**Benchtop slot die coater with syringe pump**

**Who and why**
- Battery, fuel cell and solar cell labs need even, repeatable wet films on single sheets before they move to roll coating.
- It stands in a fume hood, near solvents, and is cleaned after each use.

**Coating**
- Sheets up to 320 x 180 mm: loose foils held flat without tape, and rigid sheets up to 3 mm thick
- Coated area at least 80 mm wide and 280 mm long
- Wet film 20 to 100 µm at 10 mm/s, with inks up to 500 mPa·s
- Coating speed adjustable up to 60 mm/s, held against 50 N of drag
- Gap set by hand and readable to 0.01 mm; drift over a run at most 0.03 mm
- Die lifts at least 15 mm above the sheet for cleaning
- Work surface heats from 20 to 80 °C in 5 minutes and holds within 2 °C

**Safety**
- Open machine: no traverse force above 150 N
- A full syringe spilled on top must not reach mains parts
- A hand may lean on the top with 50 N
- IEC 61010-1

**Size and mass**
- Coater at most 600 mm wide (one bench module), 450 mm deep without plugs, 520 mm high with the die raised
- The liquid feed may stand apart
- Everything together at most 50 kg

**Must connect to**
- 230 V through an IEC 60320 C14 inlet, 10 A
- Lab vacuum, 0.8 bar below ambient, 8 mm hose
- 30 mL Luer lock syringe (ISO 80369-7), barrel 25 mm outside, 22.4 mm bore

**Volume and cost**
- 150 a year
- Build cost at most €3,500
- Tooling for the whole product at most €10,000

## Design

**What the film asks of the machine**

A 100 µm film, 100 mm wide at 10 mm/s, needs 0.1 x 100 x 10 = 100 mm³/s, or 6 mL/min. The gap may drift by 0.03 mm, so stiffness matters more than strength. The force has two bounds: above 50 N to keep coating, below 150 N for hands.

**1. Move the die and keep the sheet still**

A travelling bed would need 320 mm of sheet plus 280 mm of travel. That is 600 mm before walls, buffers and switches, and heater leads and vacuum would have to travel too. A bridge carries the die instead, over a fixed bed of 365 x 200 mm. The 92 mm carriage has 492 mm between its buffers, so the stroke is 400 mm.

The motor lies beside the ball screw, with a 1:1 belt. In line, motor and shaft would reach 62 mm past the screw's end. At this stroke that makes the coater about 600 mm wide, with no slack left in the bench module. Beside the screw, the cabinet is 550 mm long.

**2. Close the frame around the gap**

Sheet walls flex, so they carry neither rails nor bed. A 12 mm steel base plate, two aluminium end supports, two steel rail beams and two steel bearers form a closed frame inside the cabinet.

- A 60 mm granite slab of the base plate's 532 x 200 mm would weigh 17 kg against 10 kg, and take the total from about 44 kg to 51 kg.
- Each beam spans 508 mm and is 25 mm wide and 24 mm deep under its rail. With 20 N at mid-span and free ends it sags 20 x 508³ / (48 x 210,000 x 28,800) = 0.009 mm. Aluminium would sag three times as much and use nearly the whole drift allowance.

**3. Push hard enough, but not too hard**

The screw has a 10 mm lead, so 80 mm/s takes 480 rpm. The 0.55 N·m stepper runs at 0.75 A of its 2 A. It stalls at 2π x 0.9 x 0.55 x 0.375 / 0.010 = 117 N and is rated at 58 N running. At 0.9 A it would stall at 140 N, only 10 N under the limit, and at full current it would reach 311 N. The driver's current is therefore a safety setting, fixed by a soldered resistor and not by switches.

**4. Set height and tilt separately**

Two micrometers, one at each end of the bridge, would mix height with tilt and cost twice as much. One digital micrometer head works at mid-span, against a spring, on a 60° dovetail slide with a brass gib. Its 25 mm travel starts at the bare plate. A middle screw presses the gib to lock the slide.

Two M3 set screws, 44 mm apart, make the lips parallel with the bed. A tenth of a turn is 0.05 mm, or 0.11 mm across the coat.

The crossbar is relieved by 4 mm over the bed and clears the glass by 6 mm.

**5. One bed for foil and glass**

The bed is a 15 mm 6061 plate with 128 suction holes of 1.2 mm, closed below by a 4 mm plate on a silicone cord seal. At 0.8 bar the holes hold 128 x 1.13 mm² x 0.08 MPa = 12 N. A 4 mm borosilicate glass lies on top for rigid sheets and draws out for foils.

Plates and glass store about 3.9 kJ/K, so 60 K takes 234 kJ. Two 350 W cartridges would need 334 s, too long. Four need 167 s before losses and spread the heat at 80 mm pitch.

The bed stands on PEEK posts. Screws on disc springs hold it down while M6 set screws level it from above.

**6. Meter from the syringe**

Built into the cabinet's front, the pump's 145 mm would take the 385 mm depth to 530 mm. It stands apart, and 810 mm of PTFE tube follows the full stroke.

The die is two 316 halves with a 0.1 mm shim; the slot is 100 mm wide and 18 mm long. At 6 mL/min and 500 mPa·s the slot takes 12 x 0.5 x 10⁻⁷ x 0.018 / (0.1 x 10⁻¹²) Pa = 1.1 bar. Tube and bores add about 0.2 bar. A 0.05 mm shim would take eight times the slot pressure, more than the pump gives.

On the 394 mm² plunger, 1.3 bar is 51 N. The pusher is laid out for 80 N of work, which leaves 29 N for the rubber seal's friction. At 0.85 mm/s it delivers 20 mL/min.

A brass half nut on a 6 x 1.25 mm trapezoidal screw lets go at a button, so the operator can slide the pusher to the syringe.

**7. Keep ink away from the mains**

The bridge's legs need two slots in the deck. Brushes cover them, and a stainless gutter lies under each. It falls 1.2° to a drain and a tray of 32 mL, enough for one full syringe. A sponge skirt seals the bed's rim to the deck. With the glass drawn out, the bed's eight screw holes would lead ink into the cabinet. The hold-down screws therefore sit in wells 12.5 mm deep under M12 x 1 plugs, and M6 plugs close the levelling holes, all wound with PTFE tape. A full syringe stands only 30,000 / (365 x 200) = 0.4 mm deep on the bed, so the threads have next to no pressure to hold. The suction holes stay open, though. Ink that enters them runs down the vacuum hose to the valve on the rear wall, and the shut valve lets it out of a vent that points down above the mains inlet. A catch bowl for a full syringe, of glass or metal, must therefore go between bed and valve. Eight foam pads on the bearers hold the deck up under a hand.

**How the pieces are made**

- Cabinet, deck, panel and pump case: DC01, laser-cut, bent where needed and powder-coated. This asks for constant thickness and straight bends.
- Gutters, straps and drains: 304, welded and passivated.
- Frame, bed and bridge: S235 and 6061, sawn or milled, with mating faces cut in one set-up where possible.
- Die halves: 316, milled; parting faces and lips ground and lapped.
- Pump blocks: acetal, milled. Moulds for the three large blocks would overrun the tooling limit. Only the small key cap, 1,350 a year, is moulded.
- Rods, knob, bushes, posts and the bed's M12 plugs: turned.
- Bought: C7 ball screw, miniature 15 rails, motors, driver, micrometer head, heaters, controller, relay, 24 V supply, switches and fittings.

**Order of assembly**

1. Weld tub and left side, coat them, then fit feet and loaded panel.
2. Build the traverse aside, run it free, lower it in and screw it to the floor.
3. Fit inlet, supply, relay, gutters, legs and wiring.
4. Fit posts, pads and deck. Close and leak-test the bed, plug it in while it stands on blocks, lower it, level it and close its screw holes.
5. Connect the probe and screw on the right side, which stays removable for belt and probe.
6. Add glass, crossbar, height slide and die; set the lips to a feeler strip.
7. Assemble the pump, connect the tube, then test earthing, stall force, heat and flow.

**Check against the brief**

- Sheet 320 x 180 mm: met, bed 365 x 200 mm. Rigid 3 mm sheet: met, 3 mm left under the crossbar with the glass in place.
- Foil without tape: 12 N of hold, to be tested with springy foils. Uncovered holes must be masked.
- Coated area of 80 x 280 mm: met, 100 mm wide; the lips cover about 323 mm of the bed.
- Film 20 to 100 µm: flow and pressure met by calculation; evenness to be tested.
- 60 mm/s against 50 N: speed met by calculation, 80 mm/s. Force not shown: 58 N leaves 8 N for friction in rails, brushes and bearings, to be worked out and tested at speed.
- Gap readable to 0.01 mm: met, 50 marks to a turn of 0.5 mm. Drift of 0.03 mm: to be tested; beam sag takes 0.009 mm, and heating by 60 K lifts the bed's face by 19 x 23 x 10⁻⁶ x 60 = 0.026 mm, and its warming PEEK posts add to that, together too much. The gap must be set on the hot bed, after a warm-up still to be worked out.
- Lift of 15 mm: met, 18 mm above a 3 mm sheet on the glass.
- Heating in 5 minutes: met by calculation, 167 s plus losses. Within 2 °C: to be tested.
- 150 N limit: to be tested; 117 N by calculation, stalled. In a blow the inertia of bridge, screw and rotor adds to it; that peak has yet to be calculated and measured. The margin rests on the driver's fixed current, so every machine is tested with a spring balance, and again after a change of driver.
- Spill: tray volume met, 32 mL for 30 mL; the path to be tested, with the glass in place and drawn out. With the glass drawn out it is missed at the rear: ink from the suction holes can drip from the valve's vent toward the mains inlet. The catch bowl, and a place for it clear of that inlet, have still to be worked out. The deck has no rim either, so ink can run over its edge toward controller and inlet; it needs a rim or drip edge.
- Hand load of 50 N and IEC 61010-1: to be tested.
- Fume hood and solvents: not shown. Switches can spark and heaters reach 180 °C, so the solvents allowed and their vapour in the cabinet must be worked out. NMP, common in battery inks, attacks the die's PVDF elbow, which needs another material.
- Size within 600 x 450 x 520 mm: met, about 555 x 385 x 470 mm over screws, knob, valve and raised micrometer.
- Mass up to 50 kg: met, 40 kg planned; a tally of the pieces gives about 44 kg, to be weighed.
- Inlet: met, C14, 6.5 A of 10 A. Vacuum hose: met, 8 mm push-in. Syringe: met, Luer lock, barrel 25 mm, bore 22.4 mm.
- Build cost of €3,500 and tooling of €10,000: not costed; the parts list must be priced before release. Sheet cabinet, C7 screw, single micrometer and milled acetal serve them.

Open weaknesses: bridge and deck slots have no guard and there is no emergency stop; limited force and the red mains switch don't replace them. The risk assessment under IEC 61010-1 must settle what guard is needed. The missing stop is a miss: a latching button must cut the 24 V to driver and control board, so that the bridge can be pushed off a hand. Its place on the full front, contacts for 2.1 A at 24 V DC, and a path for its leads from the supply at the rear, clear of carriage and mains, have still to be worked out. The bed's hot face is open; the deck bears the hot-surface symbol in front of it. Behind the heat switch the controller would go dark over a bed still at up to 80 °C, so it is fed ahead of that switch and shows the bed cooling. The half nut can land on a thread crest and then needs a nudge of the pusher.

The stop button, the vacuum line's catch bowl, the deck's rim or drip edge and a die elbow that withstands NMP are not in the model below yet. They hold up the release until fitted and tested.

design.py (build123d, millimetres) builds the pieces and their assembly, and ends with product, the parts list, where each made piece names the folder of its shop programs. Its other words: bodies: what moves as one, the first standing still; joins: how the copies of a body hold; joints: a tree, each at 0 in the pose drawn; stops: copies that meet at the end of a range; couples: gears, screws, belts and cables; followers: pushed along until they touch; springs: their two ends; order: each copy with the way it comes from, and how far; show: about six seconds of the product at work; bends: pressed aside as the other moves; carries: the load of its use; yearly: how many are made in a year; spec: the ratings, loads, sizes and flows of such a product; drives: what moves each axis; tools: tool points with their payload; unit: two parts of one bought reducer or screw; harnesses: wires and cables with their ends, holds and runs, cut to length. Part 1 of 8:

FILE: design.py
"""Benchtop slot die coater with a heated vacuum bed, and its syringe pump."""

import math

from build123d import *


UP, DOWN, LEFT, RIGHT, FRONT, BACK = (0, 0, 1), (0, 0, -1), (-1, 0, 0), (1, 0, 0), (0, -1, 0), (0, 1, 0)
ABOVE, BELOW = (Align.CENTER, Align.CENTER, Align.MIN), (Align.CENTER, Align.CENTER, Align.MAX)
PITCH = {2: 0.4, 3: 0.5, 4: 0.7, 5: 0.8, 6: 1}
CLEAR = {3: 3.4, 4: 4.5, 5: 5.5, 6: 6.6}
COUNTERBORE = {3: 6.5, 4: 8, 5: 9.5, 6: 11}
HEAD_ROOM = {m: m + 0.5 for m in COUNTERBORE}
THREAD_L = {2: 6.5, 3: 7, 4: 8, 5: 11, 6: 12}
CLINCH_HOLE = {3: 4.2, 4: 5.4, 6: 8.7}
PLAY, LEAD_IN, SPRING_ROOM = 0.05, 0.5, 0.5
PIN_TIGHT, BUSH_TIGHT, SETTING = 0.02, 0.05, 2.5  # interference of pins in metal and of bushes in acetal; length of a setting slot
WASHER_M5 = (5.3, 10, 1)

# Cabinet; heights from its underside
CAB_L, CAB_W, CAB_H, WALL = 550, 330, 160, 2
WALL_H, RETURN = 151.5, 15
FOOT_H = 20
FEET = [(x, y) for x in (-222, 222) for y in (-138, 138)]
WINDOW_X, WINDOW_Z, WINDOW_L, WINDOW_H, REVEAL = 34, 86.5, 386, 93, 10
CONTROLLER_AT, CONTROLLER_CUT = (-235, 106.5), 45  # meter 48 cut-out
CONTROLLER_RIM_T, CONTROLLER_WELL, CONTROLLER_LATCH = 1.5, (42, 52), (8, 3)  # the works draw out of their wired sleeve to the front
LAMP_AT, LAMP_HOLE = (245, 96.5), 8.2
DECK_T, DECK_LIP = 1.5, 8
DECK_SCREWS_Y, DECK_SCREW_DROP = (-134, -97, 97, 134), 17
DECK_BRACKET_L, DECK_BRACKET_W, DECK_BRACKET_H = 290, 14, 24
INLET_AT = (-215, 45)
BULKHEAD_AT, BULKHEAD_HOLE, BULKHEAD_Z = (-225, 136), 14.2, (-22, 9)
SUPPLY_AT = (45, 65)
SUPPLY_HOLES = [(x, y) for x in (-52.5, 52.5) for y in (-38.5, 38.5)]
HATCHES_X, HATCH_Z, HATCH, HATCH_COVER = (-110, 185), 75, (126, 106, 8), (156, 122, 4)
HATCH_SCREWS = [(x, y) for x in (-71, 71) for y in (-45, 45)]
VENT, VENT_PITCH, VENT_COUNT = (40, 4), (10, 50), (11, 2)
SINK_AT, SINK_H, SINK_SCREWS, RELAY_SCREWS = (-110, 126), 30, (-34, 34), (-23.8, 23.8)
EARTH_AT, DECK_EARTH_AT, TOOTHED_T, RING_T, NUT_M4_H = (-180, 135), (-115, -13), 0.5, 0.8, 3.2
CLEAT, CLEAT_HOLE, CLEAT_FLOOR_Y, CLEAT_FRONT_Z = (25, 15, 18), CAB_L / 2 - WALL - HATCHES_X[1] - HATCH_SCREWS[-1][0], -140, 122  # the right side unscrews for belt and probe
GUTTER_L, GUTTER_Y, GUTTER_H, GUTTER_LIP, GUTTER_T = 428, (112, 136), 20.5, 10, 1  # under each deck slot
GUTTER_FALL = 1.2  # degrees toward the drain
GUTTER_DROP = GUTTER_L * math.tan(math.radians(GUTTER_FALL))
STRAP_W, STRAP_T, STRAP_SCREW_X, STRAP_THREAD_L = 15, 1.5, 9, 8
DRAIN_AT, DRAIN_OUTLETS, DRAIN_BORE, SPIGOT, SPIGOT_FLANGE = (204, 124), [(-186, -124), (186, 124)], 6, (8, 16), (12, 1.5)
SPIGOT_BARB, DRIP_NOSE = (9, 4), 5  # for a hose of bore 8; the nose reaches through the floor
TRAY_AT, TRAY, TRAY_Z, TRAY_WALL, TRAY_FLOOR = (174, 88), (44, 90, 7), (-15, -4), 2, 1.5  # a drawer of 32 mL under each drain
CRADLE_L, CRADLE_T, CRADLE_FLANGE, CRADLE_ROOM, CRADLE_STOP = 55, 1, 10, 0.5, (20, 9)

# Control panel; places from the window's middle
PANEL_L, PANEL_H, PANEL_T, PANEL_R = 402, 122, 2, 3
PANEL_SCREWS = [(x, y) for x in (-185, 0, 185) for y in (-54.5, 54.5)]
BOSS_D, BOSS_FLANGE, BOSS_THREAD_L, PANEL_EARTH_AT = 8, (9, 1), 8, (-114, 54.5)
CONTROL_Y, POWER_X, HEAT_X, RUN_X, BACK_X, SPEED_X, METER_X = 10.5, -156, -101, -45, 2, 52, 131
ROCKER_CUT, BUTTON_HOLE, POT_HOLE, METER_CUT = (22, 28.7), 16.2, 8.3, (76, 39.5)
ROCKER_PIVOT, ROCKER_TILT, BUTTON_TRAVEL = 1.1, 8, 2.5
STROKE_SLOT_Y, STROKE_SLOT_L, STROKE_SLOT_W, STROKE_KNOB_X = -22.5, 362, 8, -142
KNOB_D, KNOB_T, KNOB_NECK_D, KNOB_NECK_L, KNOB_THREAD_L = 20, 10, 13, 15, 13
KNOB_RELIEF = (3.8, 2)
KNOB_GROOVE, KEEPER, KEEPER_AT, KNOB_SLACK = (3.6, -10.5, -7.5), (2, 12), (2.9, -8.7), 395  # a pin in the stud's groove lets the knob undo by one turn only
SLIDER_X, SLIDER_Y, SLIDER_T, TONGUE_L, TONGUE_H = (-10, 14), (-16, 8), 12, 14, 1.8
SLIDER_TAIL_L, SLIDER_TAIL_H, SLIDER_TAIL_T, SLIDER_TAIL_R = 20, 6, 8, 6  # the chain's end bracket is screwed under this tail
CHAIN_ROOM, CHAIN_W, CHAIN_H, CHAIN_R, CHAIN_PITCH, CHAIN_RUNS = 5, 8.7, 8, 18, 10, 200
CHAIN_END_X, CHAIN_FOOT_L, CHAIN_FOOT_T = -18, 10, 2
CHAIN_HEAD_X, CHAIN_HEAD_SCREW_X, CHAIN_CHEEK_T, CHAIN_STUD_D = (-8, 13), 9, 1, 3  # from the chain's mouth
CHAIN_THREAD = (CHAIN_END_X + CHAIN_HEAD_SCREW_X, SLIDER_Y[0], SLIDER_TAIL_T / 2 - SLIDER_T)
STROKE_SWITCH_AT, SWITCH_HOLES, SWITCH_T = (4, -12), (-4.75, 4.75), 6.4  # the roller lies behind the tongue, where the slider's tilt can't lift it
LEVER_HINGE, LEVER_SWING, SWITCH_PRESSED = (-8.6, 7.6), 10.5, 14.4

# Traverse; heights from the top of the base plate
STROKE = 400
BASE_L, BASE_W, BASE_T = 532, 200, 12
FLOOR_SCREWS = [(x, y) for x in (-235, 0, 235) for y in (-88, 88)]
SUPPORT_T, SUPPORT_H, SUPPORT_SCREWS_Y, SUPPORT_DOWELS_Y = 12, 125, (-80, 0, 80), (-40, 40)
SUPPORT_X = (BASE_L - SUPPORT_T) / 2
DOWEL_D, DOWEL_L = 6, 24  # shut in between the cabinet's floor and the end supports
BEAM_L, BEAM_W, BEAM_Y, BEAM_Z, BEAM_SHOULDER = BASE_L - 2 * SUPPORT_T, 25, 60, 94, 1  # with its rail a beam sags 0.007 under the bridge
BEAM_SCREWS, BEAM_DOWEL_Z = [(-7, -7), (7, -7)], -17
GUIDE_L, GUIDE_W, GUIDE_H, GUIDE_PITCH, GUIDE_SINK = 500, 15, 10, 40, 4.5  # mini rail 15
GUIDE_SCREWS_X, GUIDE_THREAD_L = [k * GUIDE_PITCH for k in range(-6, 7)], 8
RUNNER_X, RUNNER_L, RUNNER_W, RUNNER_H, RUNNER_THREAD_L = 22.5, 42.1, 32, 16, 4  # mini block 15
RUNNER_HOLES = [(x, y) for x in (-10, 10) for y in (-12.5, 12.5)]
RUNNERS = [(x, y) for y in (-BEAM_Y, BEAM_Y) for x in (-RUNNER_X, RUNNER_X)]
RUNNER_SCREWS = [(rx + x, ry + y) for rx, ry in RUNNERS for x, y in RUNNER_HOLES]
SCREW_D, SCREW_LEAD, SCREW_Z, SCREW_SHOULDER_X = 16, 10, 86, 211
SCREW_THREAD_L = SCREW_SHOULDER_X + SUPPORT_X - SUPPORT_T / 2
JOURNAL_L, DRIVE_END_L, FIXED_INNER_L = 36, 15, 28  # screw end 12
FLOAT_BEARING, BEARING_TIGHT = (10, 26, 8), 0.01  # bearing 6000, on a k6 seat
FIXED_AXIS, FIXED_EAR = 25, 35
FIXED_HOLES = [(x, y) for x in (8, 21) for y in (-23, 23)]  # BK 12 base, from the screw's shoulder
PEDESTAL_L, PEDESTAL_W, PEDESTAL_H, PEDESTAL_SCREWS = 30, 60, SCREW_Z - FIXED_AXIS, [(15, -18), (15, 18)]
SUPPORT_DOWELS = [(x, y) for x in (-SUPPORT_X, SUPPORT_X) for y in SUPPORT_DOWELS_Y]
BASE_SCREWS = {5: [(x, y) for x in (-SUPPORT_X, SUPPORT_X) for y in SUPPORT_SCREWS_Y], 6: [(SCREW_SHOULDER_X + x, y) for x, y in PEDESTAL_SCREWS]}
BELT_X, BELT_PITCH, BELT_TEETH, PULLEY_TEETH, PULLEY_HUB_L = 261, 3, 82, 30, 7.5
BELT_CENTRES = (BELT_TEETH - PULLEY_TEETH) * BELT_PITCH / 2
MOTOR_Z, MOTOR_L, MOTOR_SHAFT_D = 40, 41, 6.35
MOTOR_TORQUE, MOTOR_A, PHASE_A, SCREW_EFFICIENCY = 0.55, 2, 0.75, 0.9
STALL_FORCE = round(math.tau * SCREW_EFFICIENCY * MOTOR_TORQUE * PHASE_A / MOTOR_A * 1000 / SCREW_LEAD)  # 117 N: the open bridge stalls on a finger, and can be pushed back by hand
MOTOR_Y = math.sqrt(BELT_CENTRES**2 - (SCREW_Z - MOTOR_Z) ** 2)
MOTOR_SPIGOT, MOTOR_HOLES = 38.1, [(x, y) for x in (-23.57, 23.57) for y in (-23.57, 23.57)]  # NEMA 23 mount
MOTOR_PLATE_X, MOTOR_PLATE_H, MOTOR_PLATE_T, MOTOR_PLATE_SLOTS, TAKE_UP = (-86, 30), 57, 5, [(-75, -12), (-51, -12)], 5
MOTOR_PLATE_R, MOTOR_OUTLET, BELT_WINDOW, NUT_BAR_W, NUT_BAR_T = 3, (-31, 0, 7 - MOTOR_L), 38, 15, 5
CARRIAGE_L, CARRIAGE_W, CARRIAGE_T, CARRIAGE_Z, EAR_R = 92, 184, 12, BEAM_Z + RUNNER_H, 7
NUT_X, NUT_D, NUT_L, NUT_FLANGE_T = -37, 28, 47, 10  # ball nut 16
NUT_HOLES = [(19 * math.cos(math.radians(a)), 19 * math.sin(math.radians(a))) for a in (0, 45, 135, 180, 225, 315)]
GREASE_PORT, GREASE_PORT_L = (0, -20, -5.5), 7.5
HOUSING_L, HOUSING_W, HOUSING_DROP, HOUSING_SCREWS = 40, 52, 22, [(x, y) for x in (8, 32) for y in (-20.5, 20.5)]
BUFFER_L, BUFFER_Z = 8, CARRIAGE_Z + CARRIAGE_T / 2
DOG_X, DOG_W, DOG_T, DOG_SCREWS, DOG_REACH = 38.5, 14, 1.5, (-3.5, 3.5), 45.5
DOG_CAM_W, DOG_FLAT, DOG_HOME_AT, DOG_RAMP, DOG_RAMP_ANGLE = 8, (17.5, 25.5), (8, -18.5), 8, 30  # at full stroke each switch opens 2 before its buffer
DOG_HOLES, DOG_THREAD_L = [(DOG_X + x, -CARRIAGE_W / 2, CARRIAGE_T / 2) for x in DOG_SCREWS], 5.5
HOME_SWITCH_X, SWITCH_PLATE_X, SWITCH_PLATE_Y, SWITCH_PLATE_T, SWITCH_PLATE_SCREWS = 238.5, (-12, 27.5), (-27, 6), 3, (-20, -4)
SWITCH_PLATE_NOTCH, SWITCH_PLATE_R = (14, -3), 2
END_SWITCH_X, END_POST_W, END_POST_Y, END_POST_WINDOW, END_POST_SCREWS, END_POST_SCREW_Z = HOME_SWITCH_X - STROKE, 30, (-48.5, 6), (21, 9, 2), (-8, 8), -4
END_POST_HOLES = [(END_SWITCH_X + x, -BASE_W / 2, END_POST_SCREW_Z) for x in END_POST_SCREWS]
BEARER_Y, BEARER_W, BEARER_H, BEARER_PORT, BEARER_SCREW_X = 60, 20, 16, 10, SUPPORT_X - 1
DUCT_X, DUCT_W, DUCT_T, DUCT_SCREWS_X = (-170, 104), 26, 1, (-126, -20, 86)  # shuts the bed's mains wiring off from carriage and leg
PROBE_NOTCH, PROBE_REBATE = (24, 19, 7), (2, 21.5)  # in the drive support, for the probe's lead and its connector
CONNECTOR, CONNECTOR_Y, CONNECTOR_SINK, BLADES, BLADE_L, BLADE_T = (20, 16, 8), -34, 3, [(-3.95, 3.2), (3.95, 2.4)], 12, 0.8  # miniature thermocouple connector
DRIVER_AT, DRIVER_SCREWS, DRIVER_PLUGS_X, DRIVER_PLUG_Y, DRIVER_ENTRY_Z, DRIVER_PITCH = (90, -40), (-56, 56), (-23, 23), (27.5, 37.5), 15, 5
BOARD_AT, BOARD_SIZE, BOARD_T, BOARD_CORNER, BOARD_LIFT = (-45, -42), (100, 70), 1.6, 2, 10
BOARD_HOLES = [(x, y) for x in (-45, 45) for y in (-30, 30)]
RAIL_AT, RAIL_L, RAIL_W, RAIL_H, RAIL_SCREWS = (-174.9, 30), 134, 35, 7.5, (-60, 60)  # DIN rail 35 x 7.5
TERMINAL_W, TERMINAL_L, TERMINAL_H, TERMINAL_ENTRY_Z, END_STOP_W = 6.2, 47.7, 42, 17.3, 9.5
TERMINAL_FUNNEL, TERMINAL_CAGE, TERMINAL_SCREW_Y, BRIDGE_BLADE = (3.6, 5), (3.4, 10, 8), 13, (1.6, 3)
POLES = ["PE", "N", "L", "PE", "PE", "N2", "N2", "N2", "L3", "L3", "L2", "L1", "L1", "L1", "N1", "N1", "N1", "PE"]
TRIPLED = ("N2", "L1", "N1")
TIE_MOUNT_W, TIE_MOUNT_H = 19, 4.5

# Bed; places from its middle, heights from the vacuum plate's underside
BED_X, BED_L, BED_W = 14, 365, 200
BED_GAP, CLOSING_T, CLOSING_THREAD_L, PLATE_T, GLASS_T = 2, 4, 9, 15, 4
GLASS = (BED_L - 2, BED_W, 2)
SUCTION_D, SUCTION_RELIEF, SUCTION_PITCH, SUCTION_COUNT = 1.2, (2.4, 10), 20, (16, 8)
CHANNEL_W, CHANNEL_DEPTH, PORT_X, PORT_POCKET = 4, 1.5, -140, (20, 7)
PORT_D, PORT_PITCH, PORT_CORE = 9.73, 0.907, 8.8  # G1/8 port
PORT_BLOCK_W, PORT_FOOT, PORT_SCREWS_X = 24, (54, 10, 5), (-22, 22)  # hose and port stay on the frame
PORT_RING, PORT_RING_FITTED, PORT_BOSS_D = (10, 4), 3.2, 22  # the bed comes down on this O-ring
SEAL_PATH, SEAL_D, SEAL_GROOVE = (314, 152, 6), 2, (2.6, 1.5)
RIM_X, RIM_Y = 164, 82  # the screws' lines, outside the seal
CLOSING_SCREWS = [(x, y) for x in (-150, -86, -22, 22, 86, 150) for y in (-RIM_Y, RIM_Y)] + [(x, y) for x in (-RIM_X, RIM_X) for y in (-30, 30)]
POSTS, BED_SCREWS = ([(side * x, y) for side in (-1, 1) for y in (-BEARER_Y, BEARER_Y)] for x in (163.5, 174))
POST_D, POST_SEAT, POST_CUT, POST_CUT_X = 10, 2, (21, 12), 168
JACK_D, JACK_L, JACK_PROUD = 6, 12, 1  # set screws on the posts level the bed while it is clamped
SEAL_PLUG, SEAL_PLUG_PINS, SEAL_PLUG_SUNK, JACK_PLUG_L = (12, 3, 4), (-3.5, 3.5), 0.2, 6  # plugs over hold-down and levelling screws keep ink out
HOT_LABEL, HOT_LABEL_T, HOT_LABEL_AT = 25, 0.2, (BED_X, -148)  # on the deck, in front of the bed
SKIRT_W, SKIRT_T, DECK_PAD, DECK_PADS_X = 4, 3, (30, 20, 5), (-135, -45, 45, 135)  # sponge seals the bed's rim to the deck, which pads bear up
BED_SEAT, DISC_SPRING, DISC_FITTED, DISCS = 12.5, (5.2, 10, 0.5, 0.75), 0.6, 3  # each stack holds the bed on its jack with 265 N, and lets it grow 0.7 when hot
TROUGH, TROUGH_DEPTH = (336, 11, 4.5), 14  # the heaters' leads lie in this pocket of the rear face
TROUGH_Y = BED_W / 2 - TROUGH_DEPTH
HEATERS_X, HEATER_D, HEATER_L, HEATER_Z = (-120, -40, 40, 120), 8, 180, PLATE_T / 2
HEATER_FLANGE_W, HEATER_FLANGE_T, HEATER_EAR = 10, 1, 10
HEATER_SCREWS_X = [x - math.copysign(HEATER_EAR, x) for x in HEATERS_X]
HEATER_PLUG_D, HEATER_PLUG_Z, HEATER_PIN_D, HEATER_PIN_Z, HEATER_PINS_Y = 7, (-8, 2), 1, (-6, 2), (-1.8, 1.8)  # the insulated leads are potted into the plug
CUTOUT_SCREWS, BED_EARTH_AT = [(x, RIM_Y) for x in (-12, 12)], (-48.5, RIM_Y)  # under the bed, inside the cabinet
CUTOUT_FLANGE_T, CUTOUT_BODY_Z, CUTOUT_TAB_X, CUTOUT_TAB_Z = 0.7, (2, 8), (2.3, 8.8), (10, 10.8)
LOOM_CLIPS, LOOM_CLIP, LOOM_CLIP_W, LOOM_CLIP_T, LOOM_CLIP_REACH = [(x, RIM_Y) for x in (-64, 48.5)], (4, 6.6), 9, 1, 8.5
COVER_T, COVER_SEAL_T, COVER_SCREWS = 3, 2, [(x, 9.9) for x in (-162, -54, 54, 162)]
COVER_SPACER, TOOTHED_M3 = (3.2, 6, 15), (3.2, 6, 0.4)
COVER_GAP = TOOTHED_M3[2] + COVER_SPACER[2] - TROUGH_DEPTH
HEATER_GROMMET_AT, HEATER_GROMMET, WIRING_CUT_AT, WIRING_CUT = (70, 90.5), (8, 6), (-44, 83.5), (252, 23, 5)
PROBE_Y, PROBE_L, PROBE_BORE, PROBE_GROMMET_AT, PROBE_GROMMET = 20, 50, 3.2, (234, 30), (10, 4)
WELL_Y, WELL_L = 70, 28  # plugged well for a check thermometer
CLIPS_Y, CLIP_L, CLIP_W, CLIP_H, CLIP_T, CLIP_R, CLIP_SET, CLIP_RISE = (-93, 93), 17, 14, 17, 0.8, 4, 0.2, 0.5
CLIP_FLARE, CLIP_FLARE_ANGLE = 6, 20  # leads the glass in

# Bridge
BRIDGE_X, LEG_Y, LEG_L, LEG_T, LEG_H = 166, 125, 20, 10, 50
WAIST_L, WAIST_Z, WAIST_R, LEG_SCREWS = 10, (20, 26), 2.2, (-5, 5)  # the leg's waist passes the ends of the deck slot
CRANK, CRANK_Z = 22, (8.5, 16.5)  # under the deck the leg steps inward over the gutter's lip
DECK_SLOT = (STROKE + WAIST_L + 4, LEG_T + 1.5, 3)
BRUSH_L, BRUSH_Y, BRUSH_BACK_W, BRUSH_T, BRUSH_TUFTS = 425, (-6.5, 19), 11, 1.5, 85  # keeps drips and fingers out of the slot
BAR_END_W, BAR_END_H, BAR_END_SCREWS, BAR_END_THREAD_L, BAR_PIVOT_Z = 20, 24, (-6, 6), 8, 14
BAR_L, BAR_H, BAR_THREAD_L = 2 * (LEG_Y + LEG_T / 2 - BAR_END_W), 23, 12
BAR_GROOVE, BAR_GROOVE_AT, BAR_GROOVE_DEPTH = (76, 4), (6, 69), 3
BAR_RELIEF_L, BAR_RELIEF = BED_W + 2, 4  # the bar clears the glass by 6
LOCATING_PIN, BAR_PIN_Z = (4, 12), 6
UPRIGHT_T, UPRIGHT_H, UPRIGHT_FOOT, UPRIGHT_SCREWS = 8, 71, 10, [(14, -12), (14, 12)]

# Height slide; places from the foot of the upright's left face
SLIDE_W, SLIDE_H, SLIDE_T, SLIDE_THREAD_L = 60, 65, 13, 9.2
SLIDE_SCREWS = [(y, z) for y in (-22, 22) for z in (16, 60)]
DOVETAIL_NECK, DOVETAIL_DEPTH, DOVETAIL_ANGLE, DOVETAIL_L, GIB_W, GIB_ROOM, GIB_L, GIB_SEAT_D = 20, 7, 60, 38, 3.5, 3.7, SLIDE_H - 0.5, 3.2
FLARE = 1 / math.tan(math.radians(DOVETAIL_ANGLE))
GIB_SCREW_X, GIB_SCREWS_Z, GIB_SEAT_Y = DOVETAIL_DEPTH / 2 - SLIDE_T, (23, 48), -14.5
LOCK_Z, LOCK_SCREW_L = sum(GIB_SCREWS_Z) / 2, 16  # the middle screw locks the slide: it presses the gib, and so the table on its fixed flank
GIB_SEATS_Z = (*GIB_SCREWS_Z, LOCK_Z)
TABLE_T, TABLE_H, TABLE_Z = 8, 58, 5  # with the glass off, the table comes down until the lips meet the vacuum plate
LIFT_SPRING_X, LIFT_SPRING_D, LIFT_SPRING_WIRE, LIFT_SPRING_BORE_L = -13.75, 10, 1.1, 36
SEAT_X, SEAT_T, SEAT_SCREWS = (-20.5, -0.5), 4, [(-6.5, -23), (-6.5, 23)]
ANVIL, GUIDE_PIN, GIB_SCREW_L = (4, 8), (6, 35), 20
MICROMETER_X, MICROMETER_TRAVEL, MICROMETER_PITCH, STEM_D, ANVIL_H = -17, 25, 0.5, 12, 0.5
STEM_COLLAR_D, READOUT_Z, READOUT_T, READOUT_WINDOW, READOUT_WINDOW_Z = 18, (19, 65), 22, (30, 14, 1.5), 50
SLEEVE_D, SLEEVE_TOP, SPINDLE_D, SPINDLE_THREAD_D, SPINDLE_THREAD_L = 15, 95, 6.35, 7, 40
THIMBLE_D, THIMBLE_Z, THIMBLE_ROOF, THIMBLE_TICKS, TICK = 20, 69.5, 100, 50, 0.2
YOKE_FOOT_T, YOKE_POST_T, YOKE_W, YOKE_H, YOKE_HEAD_L, YOKE_HEAD_T = 4, 12, 24, 36, 26, 12
YOKE_SCREWS = [(-6.5, -26.5), (-6.5, 26.5)]
DIE_BRACKET_T, DIE_BRACKET_Z, DIE_PAD_T, DIE_PAD_H = 9, (-7, 57), 14, 19
DIE_BRACKET_SCREWS = [(y, z) for y in (-22, 22) for z in (18, 36)]
TILT_PINS, TILT_HOLE, TILT_SCREW_X, TILT_SCREW_L = [(-22, 47), (22, 47)], (5, 7), -3.5, 8  # the bracket hangs on two pins by two set screws, which set the lips parallel

# Slot die; heights from its lips
GAP, COAT_W, SHIM_T = 0.2, 100, 0.1
DIE_L, DIE_H, DIE_HALF_T, DIE_TAPER_H, LIP_LAND = 115, 37, 12, 12, 1
DIE_ROW_Z = 31
DIE_SCREWS = [(side * y, z) for side in (-1, 1) for y, z in ((7.5, DIE_ROW_Z), (37.5, DIE_ROW_Z), (53.5, DIE_ROW_Z), (53.5, 17))]
DIE_MOUNTS_Y, DIE_DOWELS_Y, DIE_DOWEL_D, DIE_DOWEL_L = (-22.5, 22.5), (-45.5, 45.5), 3, 20
DIE_PINS = [(-25, 23), (25, 23)]  # after cleaning the die goes back on two pins
MANIFOLD_Z, MANIFOLD_R, FEED_D, CROSS_FEED_D = 21, 3, 2.5, 3
DIE_PORT_D, DIE_PORT_PITCH, DIE_PORT_CORE, DIE_PORT_L, DIE_THREAD_L = 6.35, 0.907, 5.5, 8, 6.5  # 1/4-28 UNF flat-bottom port
TUBE_D, FITTING_KNEE, ADAPTER_KNEE, FITTING_NOSE = 4.8, 9, 32, 8
FITTING_ANGLE, FITTING_SWIVEL, ADAPTER_SWIVEL = 45, 35, 70  # both elbows turn the tube's loop to the front

# Syringe pump; places from the bench under the syringe's axis, at the middle of the case
PUMP_AT = (211, -249)
PUMP_L, PUMP_FRONT, PUMP_REAR, PUMP_TOP, PUMP_LIP, PUMP_SLOPE, PUMP_T, PUMP_FOOT_H = 220, -96, 49, 77, 17, 48, 1, 4
PUMP_BROW = PUMP_FRONT + (PUMP_TOP - PUMP_LIP) / math.tan(math.radians(PUMP_SLOPE))
PUMP_FEET = [(x, y) for x in (-99, 99) for y in (-87, 40)]
SLOPE = Plane((0, PUMP_FRONT, PUMP_LIP), RIGHT, Vector(UP).rotate(Axis.X, PUMP_SLOPE))
TAB_W, TAB_H, TAB_SCREW = 16, 15, 9
TABS = [(SLOPE.from_local_coords((0, 43)), SLOPE.z_dir), (Vector(0, 2, PUMP_TOP), Vector(UP)), (Vector(0, PUMP_REAR, 43), Vector(BACK))]
CASE_SCREWS = [((at - out * TAB_SCREW).Y, (at - out * TAB_SCREW).Z) for at, out in TABS]
PUMP_SWITCH_AT, PUMP_SWITCH_CUT, PUMP_SOCKET_AT, PUMP_SOCKET_HOLE = (-90, 54), (13, 19.2), (-90, 18), 8.2
PUMP_VENTS_AT, PUMP_VENT, PUMP_VENT_PITCH, PUMP_VENT_COUNT = (34.5, 61), (13, 2.5), 6.3, 7
LINK_AT, LINK_BOARD, LINK_HOLES, LINK_LIFT = (-41, 25), (76, 36), [(-34, -8), (34, -8)], 12  # the board of the rear data sockets
PHONE_JACKS, PHONE_JACK, PHONE_PINS = [(-22.8, -6), (-10.6, -6)], (12.2, 16), (2.54, 2.54, 2)  # RJ11, for RS-232 from a computer and on to the next pump
DSUB_AT, DSUB_FLANGE, DSUB_SHELL, DSUB_SHELL_H, DSUB_POSTS = (13.5, -8), (30.8, 12.5, 1), (16.3, 7.9), 6, (-12.5, 12.5)  # D-sub 9, for a foot switch and logic signals
OVERLAY, OVERLAY_Y, OVERLAY_T = (154, 63), 34.5, 0.25  # two films, of which the clear one runs unbroken over display and lamps
LCD_AT, LCD_WINDOW = (-49, 47.5), (44, 15)
LCD_PINS = (2.54, 21, 6)  # pitch, span, pins a row
KEY, KEY_H, KEY_SEAT, KEY_STEM_D, KEY_STEM_H, KEY_TRAVEL = (10, 5), 6.5, 4.5, 3, 8, 0.3
KEYS = [Pos(-65.5 + 11.3 * k, 22) * Rot(Z=90) for k in range(4)] + [Pos(-12.5 + 18.5 * k, 27) for k in range(5)]
LEDS, LED_HOLE = [(x, y) for x in (-20, -1.5) for y in (46, 51, 56)] + [(22, 35), (52, 35)], 3.6  # units, withdrawing, pumping
PUMP_BOARD, PUMP_BOARD_Y, PUMP_BOARD_DROP = (156, 57), 38, 8
PUMP_BOARD_HOLES = [(x, y) for x in (-73.5, 0, 73.5) for y in (14, 62)]

# Pump mechanism; heights from the top of the case
ROD_D, RODS_Y, ROD_Z, LEAD_Y, LEAD_D = 6, (-18, 18), 14.5, 32, 6
END_X, END_T, END_Y, END_H, END_R, END_SOCKET, END_SCREWS_Y = -95, 9, (-33, 45), 22, 1.5, 6, (-25, 37)
HOLDER_X, HOLDER_L, HOLDER_Y, HOLDER_H, HOLDER_R, HOLDER_SOCKET = 55, 51, (-38, 47), 32, 2, 10
LEDGE_Z, NOTCH_W, RECESS_L, RECESS_DEPTH, RECESS_R = 18, 14, 25, 2, 6
HOLDER_SCREWS, HOLDER_THREAD_L, END_THREAD_L = [(18, 9), (18, -13), (42, 37), (42, -13)], 10.5, 8.5
HOLDER_PIT, HOLDER_PIT_AT = (4, 3), (38, 4)  # in the rear face
PULLEY_POCKET_X, PULLEY_POCKET, PULLEY_POCKET_H, KEY_HOLE = 21.5, (21, 25, 4.5), 27.5, 4.5
TAIL_BUSH, NECK_BUSH, BUSH_FLANGE_T = (4, 8, 8, 12), (5, 9, 5, 13), 2  # bore, outside, length, flange
LEAD_TAIL_L, LEAD_NECK_L, LEAD_FLAT_L, LEAD_FLAT_Y, JOURNAL_PLAY, END_PLAY = 8, 30, 15, -2, 0.03, 0.2
LEAD_L, LEAD_THREAD_L, LEAD_SHOULDER_L, LEAD_RELIEF_D = 147, 142, 2, 4.6  # the holder block takes the thrust both ways, and the tail floats
LEAD_PITCH, LEAD_ROOT_D, LEAD_GROOVE, LEAD_ANGLE, NUT_BORE = 1.25, 4.8, 0.5, 30, 4.9  # trapezoidal thread: its flanks let the half nut out and lead it in
ROD_ENDS = (-END_SOCKET, HOLDER_X - END_X + HOLDER_SOCKET - END_PLAY)
PUSHER_X, PUSHER_T, PUSHER_Y, PUSHER_Z, PUSHER_R, PUSHER_RANGE = -17, 19, (-35, 46), (2, 35), 3, (-51, 54)
GUIDE_SLEEVE_D, GUIDE_SLEEVE_X, SLIDE_BUSH = 10, (-26.5, 15.5), (8, 6)  # a long guide beside the screw keeps the pusher from cocking
HALF_NUT, HALF_NUT_Z, HALF_NUT_Y, RELEASE = (10, 25, 3), 18.5, 26.5, 2
HALF_NUT_AXIS, HALF_NUT_RELIEF, LEAD_BORE = (-HALF_NUT[0] / 2, LEAD_Y - HALF_NUT_Y, ROD_Z - HALF_NUT_Z), 7.2, 6.3
NUT_PHASE = (HOLDER_X - END_PLAY - LEAD_L + LEAD_PITCH / 2 - PUSHER_X + (PUSHER_T + HALF_NUT[0]) / 2) % LEAD_PITCH
NUT_SPRING_Z, NUT_SPRING_D, NUT_SPRING_WIRE, NUT_SPRING_BORE_L = 25, 7, 0.8, 11  # 16 N in mesh, 21 N with the button down
RELEASE_BUTTON, RELEASE_BUTTON_T, RELEASE_BUTTON_R = (13, 31), 6, (1, 6)
SIPHON_T, SIPHON_SCREW_Z, SIPHON_STEM_W, SIPHON_FORK_W, SIPHON_Z, SIPHON_HEEL_Z = 3, 7.5, 22, 34, (2, 17, 22, 31), 4.5
SIPHON_NOTCH_W, SMALL_KNOB_D = 18, 12
SIPHON_SCREW_L, RETAINER_SCREW_L, RETAINER_SLOT = 30, 10, 4
COLLAR_D, COLLAR_L, ROD_BORE = 12, 6, ROD_D + 0.1
RETAINER_T, RETAINER_Z, RETAINER_ARM_L, RETAINER_ARM_H, RETAINER_SCREW = 2, (3, 31), 21, 12, (7, 25)
RETAINER_Y = (HOLDER_Y[0] + RECESS_DEPTH, HOLDER_Y[1] - RECESS_DEPTH)
CLAMP_AT, CLAMP_TURN, CLAMP_LIFT = (26, -29), 35, 12
CLAMP_W, CLAMP_Y, CLAMP_T, CLAMP_R = 13, (-13, 34), 8, 2
GRIP_Y, GRIP_H, GRIP_LEAN, GRIP_R, HOLLOW_R, HOLLOW_DEPTH, HOLLOW_Z = 9, 22, 3, 5, 6, 2.5, 14.5
CLAMP_ROD_D, CLAMP_HEAD_D, CLAMP_HEAD_T, CLAMP_SPRING_D, CLAMP_SPRING_WIRE = 6, 11, 2, 10, 0.8
CLAMP_BUSH_D, CLAMP_BUSH_L = 9, 30
BARREL_D, BARREL_BORE, BARREL_L, SYRINGE_FLANGE_T, PLUNGER_L, PLUNGER_W = 25, 22.4, 100, 2, 108, 21
SYRINGE_Z, SYRINGE_ML, SCALE_ZERO, PLUNGER_NECK = 29, 30, BARREL_L - 1.5, (15, 20)
LUER_COLLAR_D, LUER_COLLAR_Z, LUER_SEAT, LUER_HUB_D = 9.5, (BARREL_L + 3, BARREL_L + 10), 1.5, 6.5
LUER_ROOT_D, LUER_CREST_D, LUER_LUG_D, LUER_LEAD, LUER_FLANKS = 8, 7, 7.8, 5, 0.72  # ISO 80369-7 Luer lock, two starts
CLAMP_Z, CLAMP_STUD_D, CLAMP_STUD_L, CLAMP_THREAD_L, CLAMP_RELIEF = SYRINGE_Z + BARREL_D / 2, 5, 11.5, 13, (3.9, 1.5)
CLAMP_STOP_D, CLAMP_STOP_L, CLAMP_ROD_Z = 8, 18, LEDGE_Z - CLAMP_BUSH_L - CLAMP_LIFT
CLAMP_ROD_L = CLAMP_Z - CLAMP_ROD_Z
VEE_Z = SYRINGE_Z - BARREL_D / math.sqrt(2)
PUMP_BELT_TEETH, LEAD_PULLEY_TEETH, PUMP_PULLEY_TEETH, PUMP_BELT_CENTRES, PUMP_BELT_X = 79, 30, 16, 55.82, 25.5
PUMP_BELT_PITCH, LEAD_HUB_L, PUMP_HUB_L, PUMP_MOTOR_X, PUMP_MOTOR_Y = 2, 7, 6, 8.5, 22
PUMP_MOTOR_Z = ROD_Z - math.sqrt(PUMP_BELT_CENTRES**2 - (LEAD_Y - PUMP_MOTOR_Y) ** 2)
PUMP_MOTOR_SPIGOT, PUMP_MOTOR_HOLES = 22, [(x, y) for x in (-15.5, 15.5) for y in (-15.5, 15.5)]  # NEMA 17 mount
PUMP_MOTOR_OUTLET = (24, 0, -29)
HANGER_T, HANGER_L, HANGER_Y, HANGER_H, PUMP_BELT_SLOT, PUMP_BELT_SLOT_Y = 1.5, 41, (-20, 44), 63, (11, 23, 2), 29

# Vacuum valve and its fittings on the rear wall, all G1/8
STUD_L, PORT_L, AIR_BORE, HOSE_D, HOSE_GRIP = 7, 8.5, 6, 8, 16
STREET_AXIS, STREET_ARM, PUSH_IN_L = 8, 14, 21
VALVE_X, VALVE_FLATS, VALVE_BALL_D, VALVE_STEM_D, VALVE_NECK, VALVE_HANDLE, VALVE_VENT_D = (-12.5, 19.5), 17, 10, 5, (10, 15.5), (22, 5.5, 9), 1.5

# Grease nipple M6, DIN 71412 C
NIPPLE_THREAD_L, NIPPLE_FLATS, NIPPLE_H, NIPPLE_HEAD_Z = 5.5, 9, 12.5, 8

# Appliance inlet IEC 60320 C14 with fuse
INLET_FLANGE, INLET_T, INLET_EAR_D, INLET_CUT, INLET_SCREWS, INLET_DEPTH = (31, 36, 2), 3, 10, (27.5, 32, 2), (-20, 20), 24
INLET_WELL, INLET_WELL_Y, INLET_WELL_DEPTH, INLET_PIN, INLET_TAB_L, FUSE_DRAWER, FUSE_DRAWER_Y = (24.6, 16.6), 5, 16.5, (2, 4, 15), 8, (24, 8), -10.2

# Terminals of the bought units
ROCKER_TABS, ROCKER_DEPTH, PUMP_SWITCH_TABS, PUMP_SWITCH_DEPTH = [(x, y) for x in (-5.5, 5.5) for y in (-10, 0)], 17, [(0, -7), (0, 0)], 12.5
INLET_PINS = [(x, INLET_WELL_Y + y) for x, y in ((-7, -2), (7, -2), (0, 2))]  # live, neutral, earth, seen from outside
CONTROLLER_SCREWS, RELAY_TERMINALS, SUPPLY_STRIP_AT, SUPPLY_STRIP_PITCH = (34.6, 6.2), (48.6, 25.4), (55, -12), 9.5
SUPPLY_WAYS, SUPPLY_TERMINAL_Z, SUPPLY_BOARD = [(0, k * SUPPLY_STRIP_PITCH) for k in range(-3, 4)], 17, (126, 93, (6, 7.6))
DRIVER_WAYS, DRIVER_CAGE, DRIVER_BOARD, SOLDER_PIN = [((k - 2.5) * DRIVER_PITCH, 0) for k in range(6)], (3.4, (28.5, 37), (12, 18)), (96, (-34, 37.5), (6.4, 8)), (1, 1)
SWITCH_TAGS, BUTTON_TAGS, POT_TAG_PITCH = (-8, 0.8, 8), (-4, 4), 7.5

# Heights above the bench
DECK_Z = FOOT_H + CAB_H
FRAME_Z = FOOT_H + WALL + BASE_T
BED_Z = DECK_Z + BED_GAP + CLOSING_T
GLASS_Z = BED_Z + PLATE_T + GLASS_T
LEG_Z = FRAME_Z + CARRIAGE_Z + CARRIAGE_T
BAR_Z = LEG_Z + LEG_H + BAR_END_H
SWITCH_Z = FOOT_H + WINDOW_Z + STROKE_SLOT_Y + STROKE_SWITCH_AT[1]
DOG_SOLE = SWITCH_Z + SWITCH_PRESSED - LEG_Z + CARRIAGE_T / 2
BEARER_TOP = FRAME_Z + SUPPORT_H + BEARER_H
POST_Z = BEARER_TOP - POST_SEAT
POST_L, POST_BREAK = DECK_Z + BED_GAP - JACK_PROUD - POST_Z, 0.3
BEARER_Z = BEARER_TOP - BEARER_H
PORT_SEAT_Z, PORT_TOP, DUCT_H = DECK_Z + BED_GAP - PORT_RING_FITTED - BEARER_Z, POST_Z + POST_L - BEARER_Z, DECK_Z - DECK_T - BEARER_Z
DIE_Z = GLASS_Z + GAP


# Features that many pieces share


def facing(at, way):
    """A place whose z points along way; on an upright face its y points up."""
    return Plane(at, RIGHT if way in (UP, DOWN) else Vector(UP).cross(Vector(way)), way).location


def behind(depth):
    """The far face of a wall, looking away from it."""
    return Pos(Z=-depth) * Rot(X=180)


def block(x, y, z, mode=Mode.ADD):
    """A box; each size is a width about zero, or a pair of ends."""
    spans = [span if isinstance(span, tuple) else (-span / 2, span / 2) for span in (x, y, z)]
    with Locations(tuple((low + high) / 2 for low, high in spans)):
        Box(*(high - low for low, high in spans), mode=mode)


def rod(d, low, high, mode=Mode.ADD):
    with Locations((0, 0, low)):
        Cylinder(d / 2, high - low, align=ABOVE, mode=mode)


def hexagon(flats, low, high, mode=Mode.ADD):
    with BuildSketch(Plane.XY.offset(low)) as outline:
        RegularPolygon(flats / 2, 6, major_radius=False)
    extrude(outline.sketch, high - low, mode=mode)


def turned(*profile, mode=Mode.ADD):
    """A body of revolution about z through (radius, height) corners."""
    with BuildSketch(Plane.XZ) as section:
        Polygon(*profile, align=None)
    revolve(section.sketch, Axis.Z, mode=mode)


def drill(places, way, d, depth):
    with Locations(*[facing(at, way) for at in places]):
        Cylinder(d / 2, depth, align=ABOVE, mode=Mode.SUBTRACT)


def tap(places, way, m, depth=None):
    """Blind threads, the core drilled three pitches deeper."""
    depth = depth or THREAD_L[m]
    drill(places, way, m - PITCH[m], depth + 3 * PITCH[m])
    drill(places, way, m, depth)


def bore(places, way, d, depth):
    """A seat through a wall, with a lead-in at each end."""
    with BuildPart(mode=Mode.PRIVATE) as seat:
        turned((0, 0), (d / 2 + LEAD_IN, 0), (d / 2, LEAD_IN), (d / 2, depth - LEAD_IN), (d / 2 + LEAD_IN, depth), (0, depth))
    with Locations(*[facing(at, way) for at in places]):
        add(seat.part, mode=Mode.SUBTRACT)


def counterbore(places, way, m, depth):
    drill(places, way, CLEAR[m], depth)
    drill(places, way, COUNTERBORE[m], HEAD_ROOM[m])


def countersink(places, way, m, depth):
    """For ISO 10642 heads."""
    drill(places, way, CLEAR[m], depth)
    with Locations(*[facing(at, way) for at in places]):
        Cone(1.12 * m, m / 2, 0.62 * m, align=ABOVE, mode=Mode.SUBTRACT)


def folded(plane, t, *corners):
    """Section of sheet bent at a radius of its thickness. Its outer face runs anticlockwise through the corners."""
    corners = [Vector(corner) for corner in corners]
    inward = [Vector(a.Y - b.Y, b.X - a.X).normalized() for a, b in zip(corners, corners[1:])]
    with BuildSketch(plane) as section:
        with BuildLine():
            for depth in (0, t):
                at, radius = corners[0] + inward[0] * depth, 2 * t - depth
                for corner, before, after in zip(corners[1:], inward, inward[1:]):
                    centre = corner + (before + after) * (2 * t / (1 + before.dot(after)))
                    bend = [centre - way * radius for way in (before, (before + after).normalized(), after)]
                    Line(at, bend[0])
                    ThreePointArc(*bend)
                    at = bend[-1]
                Line(at, corners[-1] + inward[-1] * depth)
            for end in (0, -1):
                Line(corners[end], corners[end] + inward[end] * t)
        make_face()
    return section.sketch


def corners_at(sketch, *places):
    return [sketch.vertices().sort_by_distance(Vector(at))[0] for at in places]


# Cabinet


def make_tub():
    side = CAB_W / 2
    with BuildPart() as tub:
        extrude(folded(Plane.YZ, WALL, (RETURN - side, WALL_H), (-side, WALL_H), (-side, 0), (side, 0), (side, WALL_H), (side - RETURN, WALL_H)), CAB_L / 2 - WALL, both=True)
        with BuildSketch(Plane.XZ.offset(side)):  # front wall
            with Locations((WINDOW_X, WINDOW_Z)):
                RectangleRounded(WINDOW_L, WINDOW_H, WALL)
            with Locations(CONTROLLER_AT):
                Rectangle(CONTROLLER_CUT, CONTROLLER_CUT)
            with Locations(LAMP_AT):
                Circle(LAMP_HOLE / 2)
        extrude(amount=-WALL, mode=Mode.SUBTRACT)
        with BuildSketch(Plane.XZ.offset(-side)):  # rear wall
            with Locations(INLET_AT):
                RectangleRounded(*INLET_CUT)
                with Locations(*[(x, 0) for x in INLET_SCREWS]):
                    Circle(CLEAR[3] / 2)
            with Locations(BULKHEAD_AT):
                Circle(BULKHEAD_HOLE / 2)
            with Locations(SUPPLY_AT), Locations(*SUPPLY_HOLES):
                Circle(CLEAR[3] / 2)
            with Locations(*[(x, HATCH_Z) for x in HATCHES_X]):
                RectangleRounded(*HATCH)
                with Locations(*HATCH_SCREWS):
                    Circle(CLINCH_HOLE[4] / 2)
        extrude(amount=WALL, mode=Mode.SUBTRACT)
        drill(FEET, UP, CLINCH_HOLE[6], WALL)
        drill([EARTH_AT], UP, 4, WALL)
        drill(DRAIN_OUTLETS, UP, SPIGOT[0] + 4 * PLAY, WALL)
        drill([(CAB_L / 2 - WALL - CLEAT_HOLE, CLEAT_FLOOR_Y)], UP, CLEAR[4], WALL)
        drill([(CHAIN.position.X + CHAIN_FOOT_L / 2, CHAIN.position.Y)], UP, CLEAR[3], WALL)
        drill(FLOOR_SCREWS, UP, CLEAR[6], WALL)
        drill([(SINK_AT[0] + x, SINK_AT[1]) for x in SINK_SCREWS], UP, CLEAR[4], WALL)
    return tub.part


def make_cabinet_side():
    with BuildPart() as side:
        with BuildSketch() as outline:
            Rectangle(CAB_W, WALL_H, align=(Align.CENTER, Align.MIN))
            fillet(outline.vertices().group_by(Axis.Y)[0], 2 * WALL)
        extrude(amount=WALL)
        drill([(y, CAB_H - DECK_SCREW_DROP) for y in DECK_SCREWS_Y], UP, CLEAR[4], WALL)
    return side.part


def make_side_cleat():
    foot, upstand, width = CLEAT
    with BuildPart() as cleat:
        extrude(folded(Plane.XZ, DECK_T, (CLEAT_HOLE, -upstand), (CLEAT_HOLE, 0), (CLEAT_HOLE - foot, 0)), width / 2, both=True)
        drill([(0, 0)], DOWN, CLINCH_HOLE[4], DECK_T)
    return cleat.part


def make_service_cover():
    with BuildPart() as cover:
        with BuildSketch():
            RectangleRounded(*HATCH_COVER)
            with GridLocations(*VENT_PITCH, *VENT_COUNT):
                SlotOverall(*VENT, rotation=90, mode=Mode.SUBTRACT)
        extrude(amount=DECK_T)
        drill(HATCH_SCREWS, UP, CLEAR[4], DECK_T)
    return cover.part


def make_window_reveal():
    x, y = WINDOW_L / 2, WINDOW_H / 2
    with BuildPart() as reveal:
        extrude(folded(Plane.XY, WALL, (-x - WALL, y), (-x - WALL, -y - WALL), (x + WALL, -y - WALL)), REVEAL, dir=UP)
    return reveal.part


def make_deck():
    with BuildPart() as deck:
        for plane, across, along in ((Plane.XZ, CAB_L / 2, CAB_W / 2), (Plane.YZ, CAB_W / 2, CAB_L / 2)):
            extrude(folded(plane, DECK_T, (across, -DECK_LIP), (across, 0), (-across, 0), (-across, -DECK_LIP)), along - 2 * DECK_T, both=True)
        with BuildSketch():
            with Locations((BED_X, 0)):
                with GridLocations(0, 2 * LEG_Y, 1, 2):
                    RectangleRounded(*DECK_SLOT)
                with Locations(PROBE_GROMMET_AT):
                    Circle(PROBE_GROMMET[0] / 2)
                with GridLocations(2 * POST_CUT_X, 2 * BEARER_Y, 2, 2):  # openings under the bed
                    SlotOverall(*POST_CUT)
                with Locations((PORT_X, 0)):
                    Circle(PORT_BOSS_D / 2 + 2)
                with Locations(WIRING_CUT_AT):
                    RectangleRounded(*WIRING_CUT)
        extrude(amount=-DECK_T, mode=Mode.SUBTRACT)
    return deck.part

def make_deck_bracket():
    with BuildPart() as bracket:
        extrude(folded(Plane.XZ, DECK_T, (0, -DECK_BRACKET_H), (0, 0), (-DECK_BRACKET_W, 0)), DECK_BRACKET_L / 2, both=True)
        drill([(0, y, DECK_T - DECK_SCREW_DROP) for y in DECK_SCREWS_Y], LEFT, CLINCH_HOLE[4], DECK_T)
        drill([(0, *DECK_EARTH_AT)], LEFT, 4, DECK_T)  # for an earth stud
    return bracket.part


def make_gutter():
    (inner, outer), deep = GUTTER_Y, GUTTER_H + 2 * GUTTER_DROP
    with BuildPart() as gutter:
        extrude(folded(Plane.YZ, GUTTER_T, (inner, deep), (inner, 0), (outer, 0), (outer, deep)), GUTTER_L / 2 + GUTTER_H, both=True)
        with Locations(Rot(Y=-GUTTER_FALL) * Pos(Z=GUTTER_DROP / 2)):  # the floor falls; the ends stand plumb and the rims lie level
            block(GUTTER_L, GUTTER_Y, (-deep, GUTTER_H), Mode.INTERSECT)
            block(GUTTER_L, (inner, inner + GUTTER_T), (GUTTER_LIP, GUTTER_H), Mode.SUBTRACT)
        drill([DRAIN_AT], UP, DRAIN_BORE, GUTTER_T)
    return gutter.part


def make_gutter_strap():
    inner, outer = GUTTER_Y
    with BuildPart() as strap:  # lies across the bearers; its tabs close the gutters' ends
        block((3 * STRAP_T, STRAP_W), 2 * outer, (0, STRAP_T))
        for y in (-outer, inner):
            extrude(folded(Plane.XZ.offset(-y), STRAP_T, (STRAP_W, STRAP_T), (0, STRAP_T), (0, -STRAP_T - GUTTER_H - math.ceil(GUTTER_DROP))), outer - inner, dir=BACK)
        drill([(STRAP_SCREW_X, y) for y in (-BEARER_Y, BEARER_Y)], UP, CLEAR[3], STRAP_T)
    return strap.part


def spigot_profile():
    """Diameters and heights, from the tip to the flange."""
    (d, length), (flange_d, flange_t), (barb_d, barb_l) = SPIGOT, SPIGOT_FLANGE, SPIGOT_BARB
    return [(d - LEAD_IN, length), (barb_d, length - barb_l), (d, length - barb_l), (d, flange_t), (flange_d, flange_t), (flange_d, 0)]


def make_drain_spigot():
    with BuildPart() as spigot:
        turned((DRAIN_BORE / 2, 0), (DRAIN_BORE / 2, SPIGOT[1]), *[(d / 2, z) for d, z in spigot_profile()])
    return spigot.part


def make_drain_outlet():
    with BuildPart() as outlet:
        add(make_drain_spigot())
        rod(SPIGOT[0], -DRIP_NOSE, 0)
        Hole(DRAIN_BORE / 2)
    return outlet.part


def make_drip_tray():
    (width, length, radius), (low, high) = TRAY, TRAY_Z
    with BuildPart() as tray:
        with BuildSketch(Plane.XY.offset(low)):
            RectangleRounded(*TRAY)
        extrude(amount=high - low)
        chamfer(tray.edges().group_by(Axis.Z)[0], CRADLE_T)
        with BuildSketch(Plane.XY.offset(low + TRAY_FLOOR)):
            RectangleRounded(width - 2 * TRAY_WALL, length - 2 * TRAY_WALL, radius - TRAY_WALL)
        extrude(amount=high - low, mode=Mode.SUBTRACT)
    return tray.part


def make_tray_cradle():
    t, (stop_w, stop_h) = CRADLE_T, CRADLE_STOP
    side, back, sole = TRAY[0] / 2 + CRADLE_ROOM + t, -TRAY[1] / 2 - t, TRAY_Z[0] - t
    across = Plane.XZ.offset(-back - 3 * t)
    with BuildPart() as cradle:
        extrude(folded(across, t, (0, sole), (side, sole), (side, sole / 2)), CRADLE_L, dir=BACK)
        extrude(folded(across, t, (side + CRADLE_FLANGE, 0), (side - t, 0), (side - t, sole / 2)), CRADLE_L, dir=BACK)
        mirror(about=Plane.YZ)
        extrude(folded(Plane.YZ, t, (back, sole + stop_h), (back, sole), (back + 4 * t, sole)), stop_w / 2, both=True)
    return cradle.part


def make_control_panel():
    with BuildPart() as panel:
        with BuildSketch():
            RectangleRounded(PANEL_L, PANEL_H, PANEL_R)
            with Locations((POWER_X, CONTROL_Y), (HEAT_X, CONTROL_Y)):
                Rectangle(*ROCKER_CUT, mode=Mode.SUBTRACT)
            with Locations((METER_X, CONTROL_Y)):
                Rectangle(*METER_CUT, mode=Mode.SUBTRACT)
            with Locations((0, STROKE_SLOT_Y)):
                SlotOverall(STROKE_SLOT_L, STROKE_SLOT_W, mode=Mode.SUBTRACT)
        extrude(amount=-PANEL_T)
        drill([(RUN_X, CONTROL_Y), (BACK_X, CONTROL_Y)], DOWN, BUTTON_HOLE, PANEL_T)
        drill([(SPEED_X, CONTROL_Y)], DOWN, POT_HOLE, PANEL_T)
        drill(PANEL_SCREWS, DOWN, CLEAR[4], PANEL_T)
        drill([PANEL_EARTH_AT], DOWN, 4, PANEL_T)
    return panel.part


def make_stroke_knob():
    with BuildPart() as knob:
        rod(KNOB_D, KNOB_NECK_L, KNOB_NECK_L + KNOB_T)  # knurled
        chamfer(knob.edges().filter_by(GeomType.CIRCLE), 1)
        rod(KNOB_NECK_D, 0, KNOB_NECK_L)
        rod(KNOB_RELIEF[0], -KNOB_RELIEF[1], 0)
        rod(5, -KNOB_THREAD_L, -KNOB_RELIEF[1])  # M5
        chamfer(knob.edges().sort_by(Axis.Z)[0], 0.5)
        rod(5, *KNOB_GROOVE[1:], Mode.SUBTRACT)
        rod(*KNOB_GROOVE)
    return knob.part
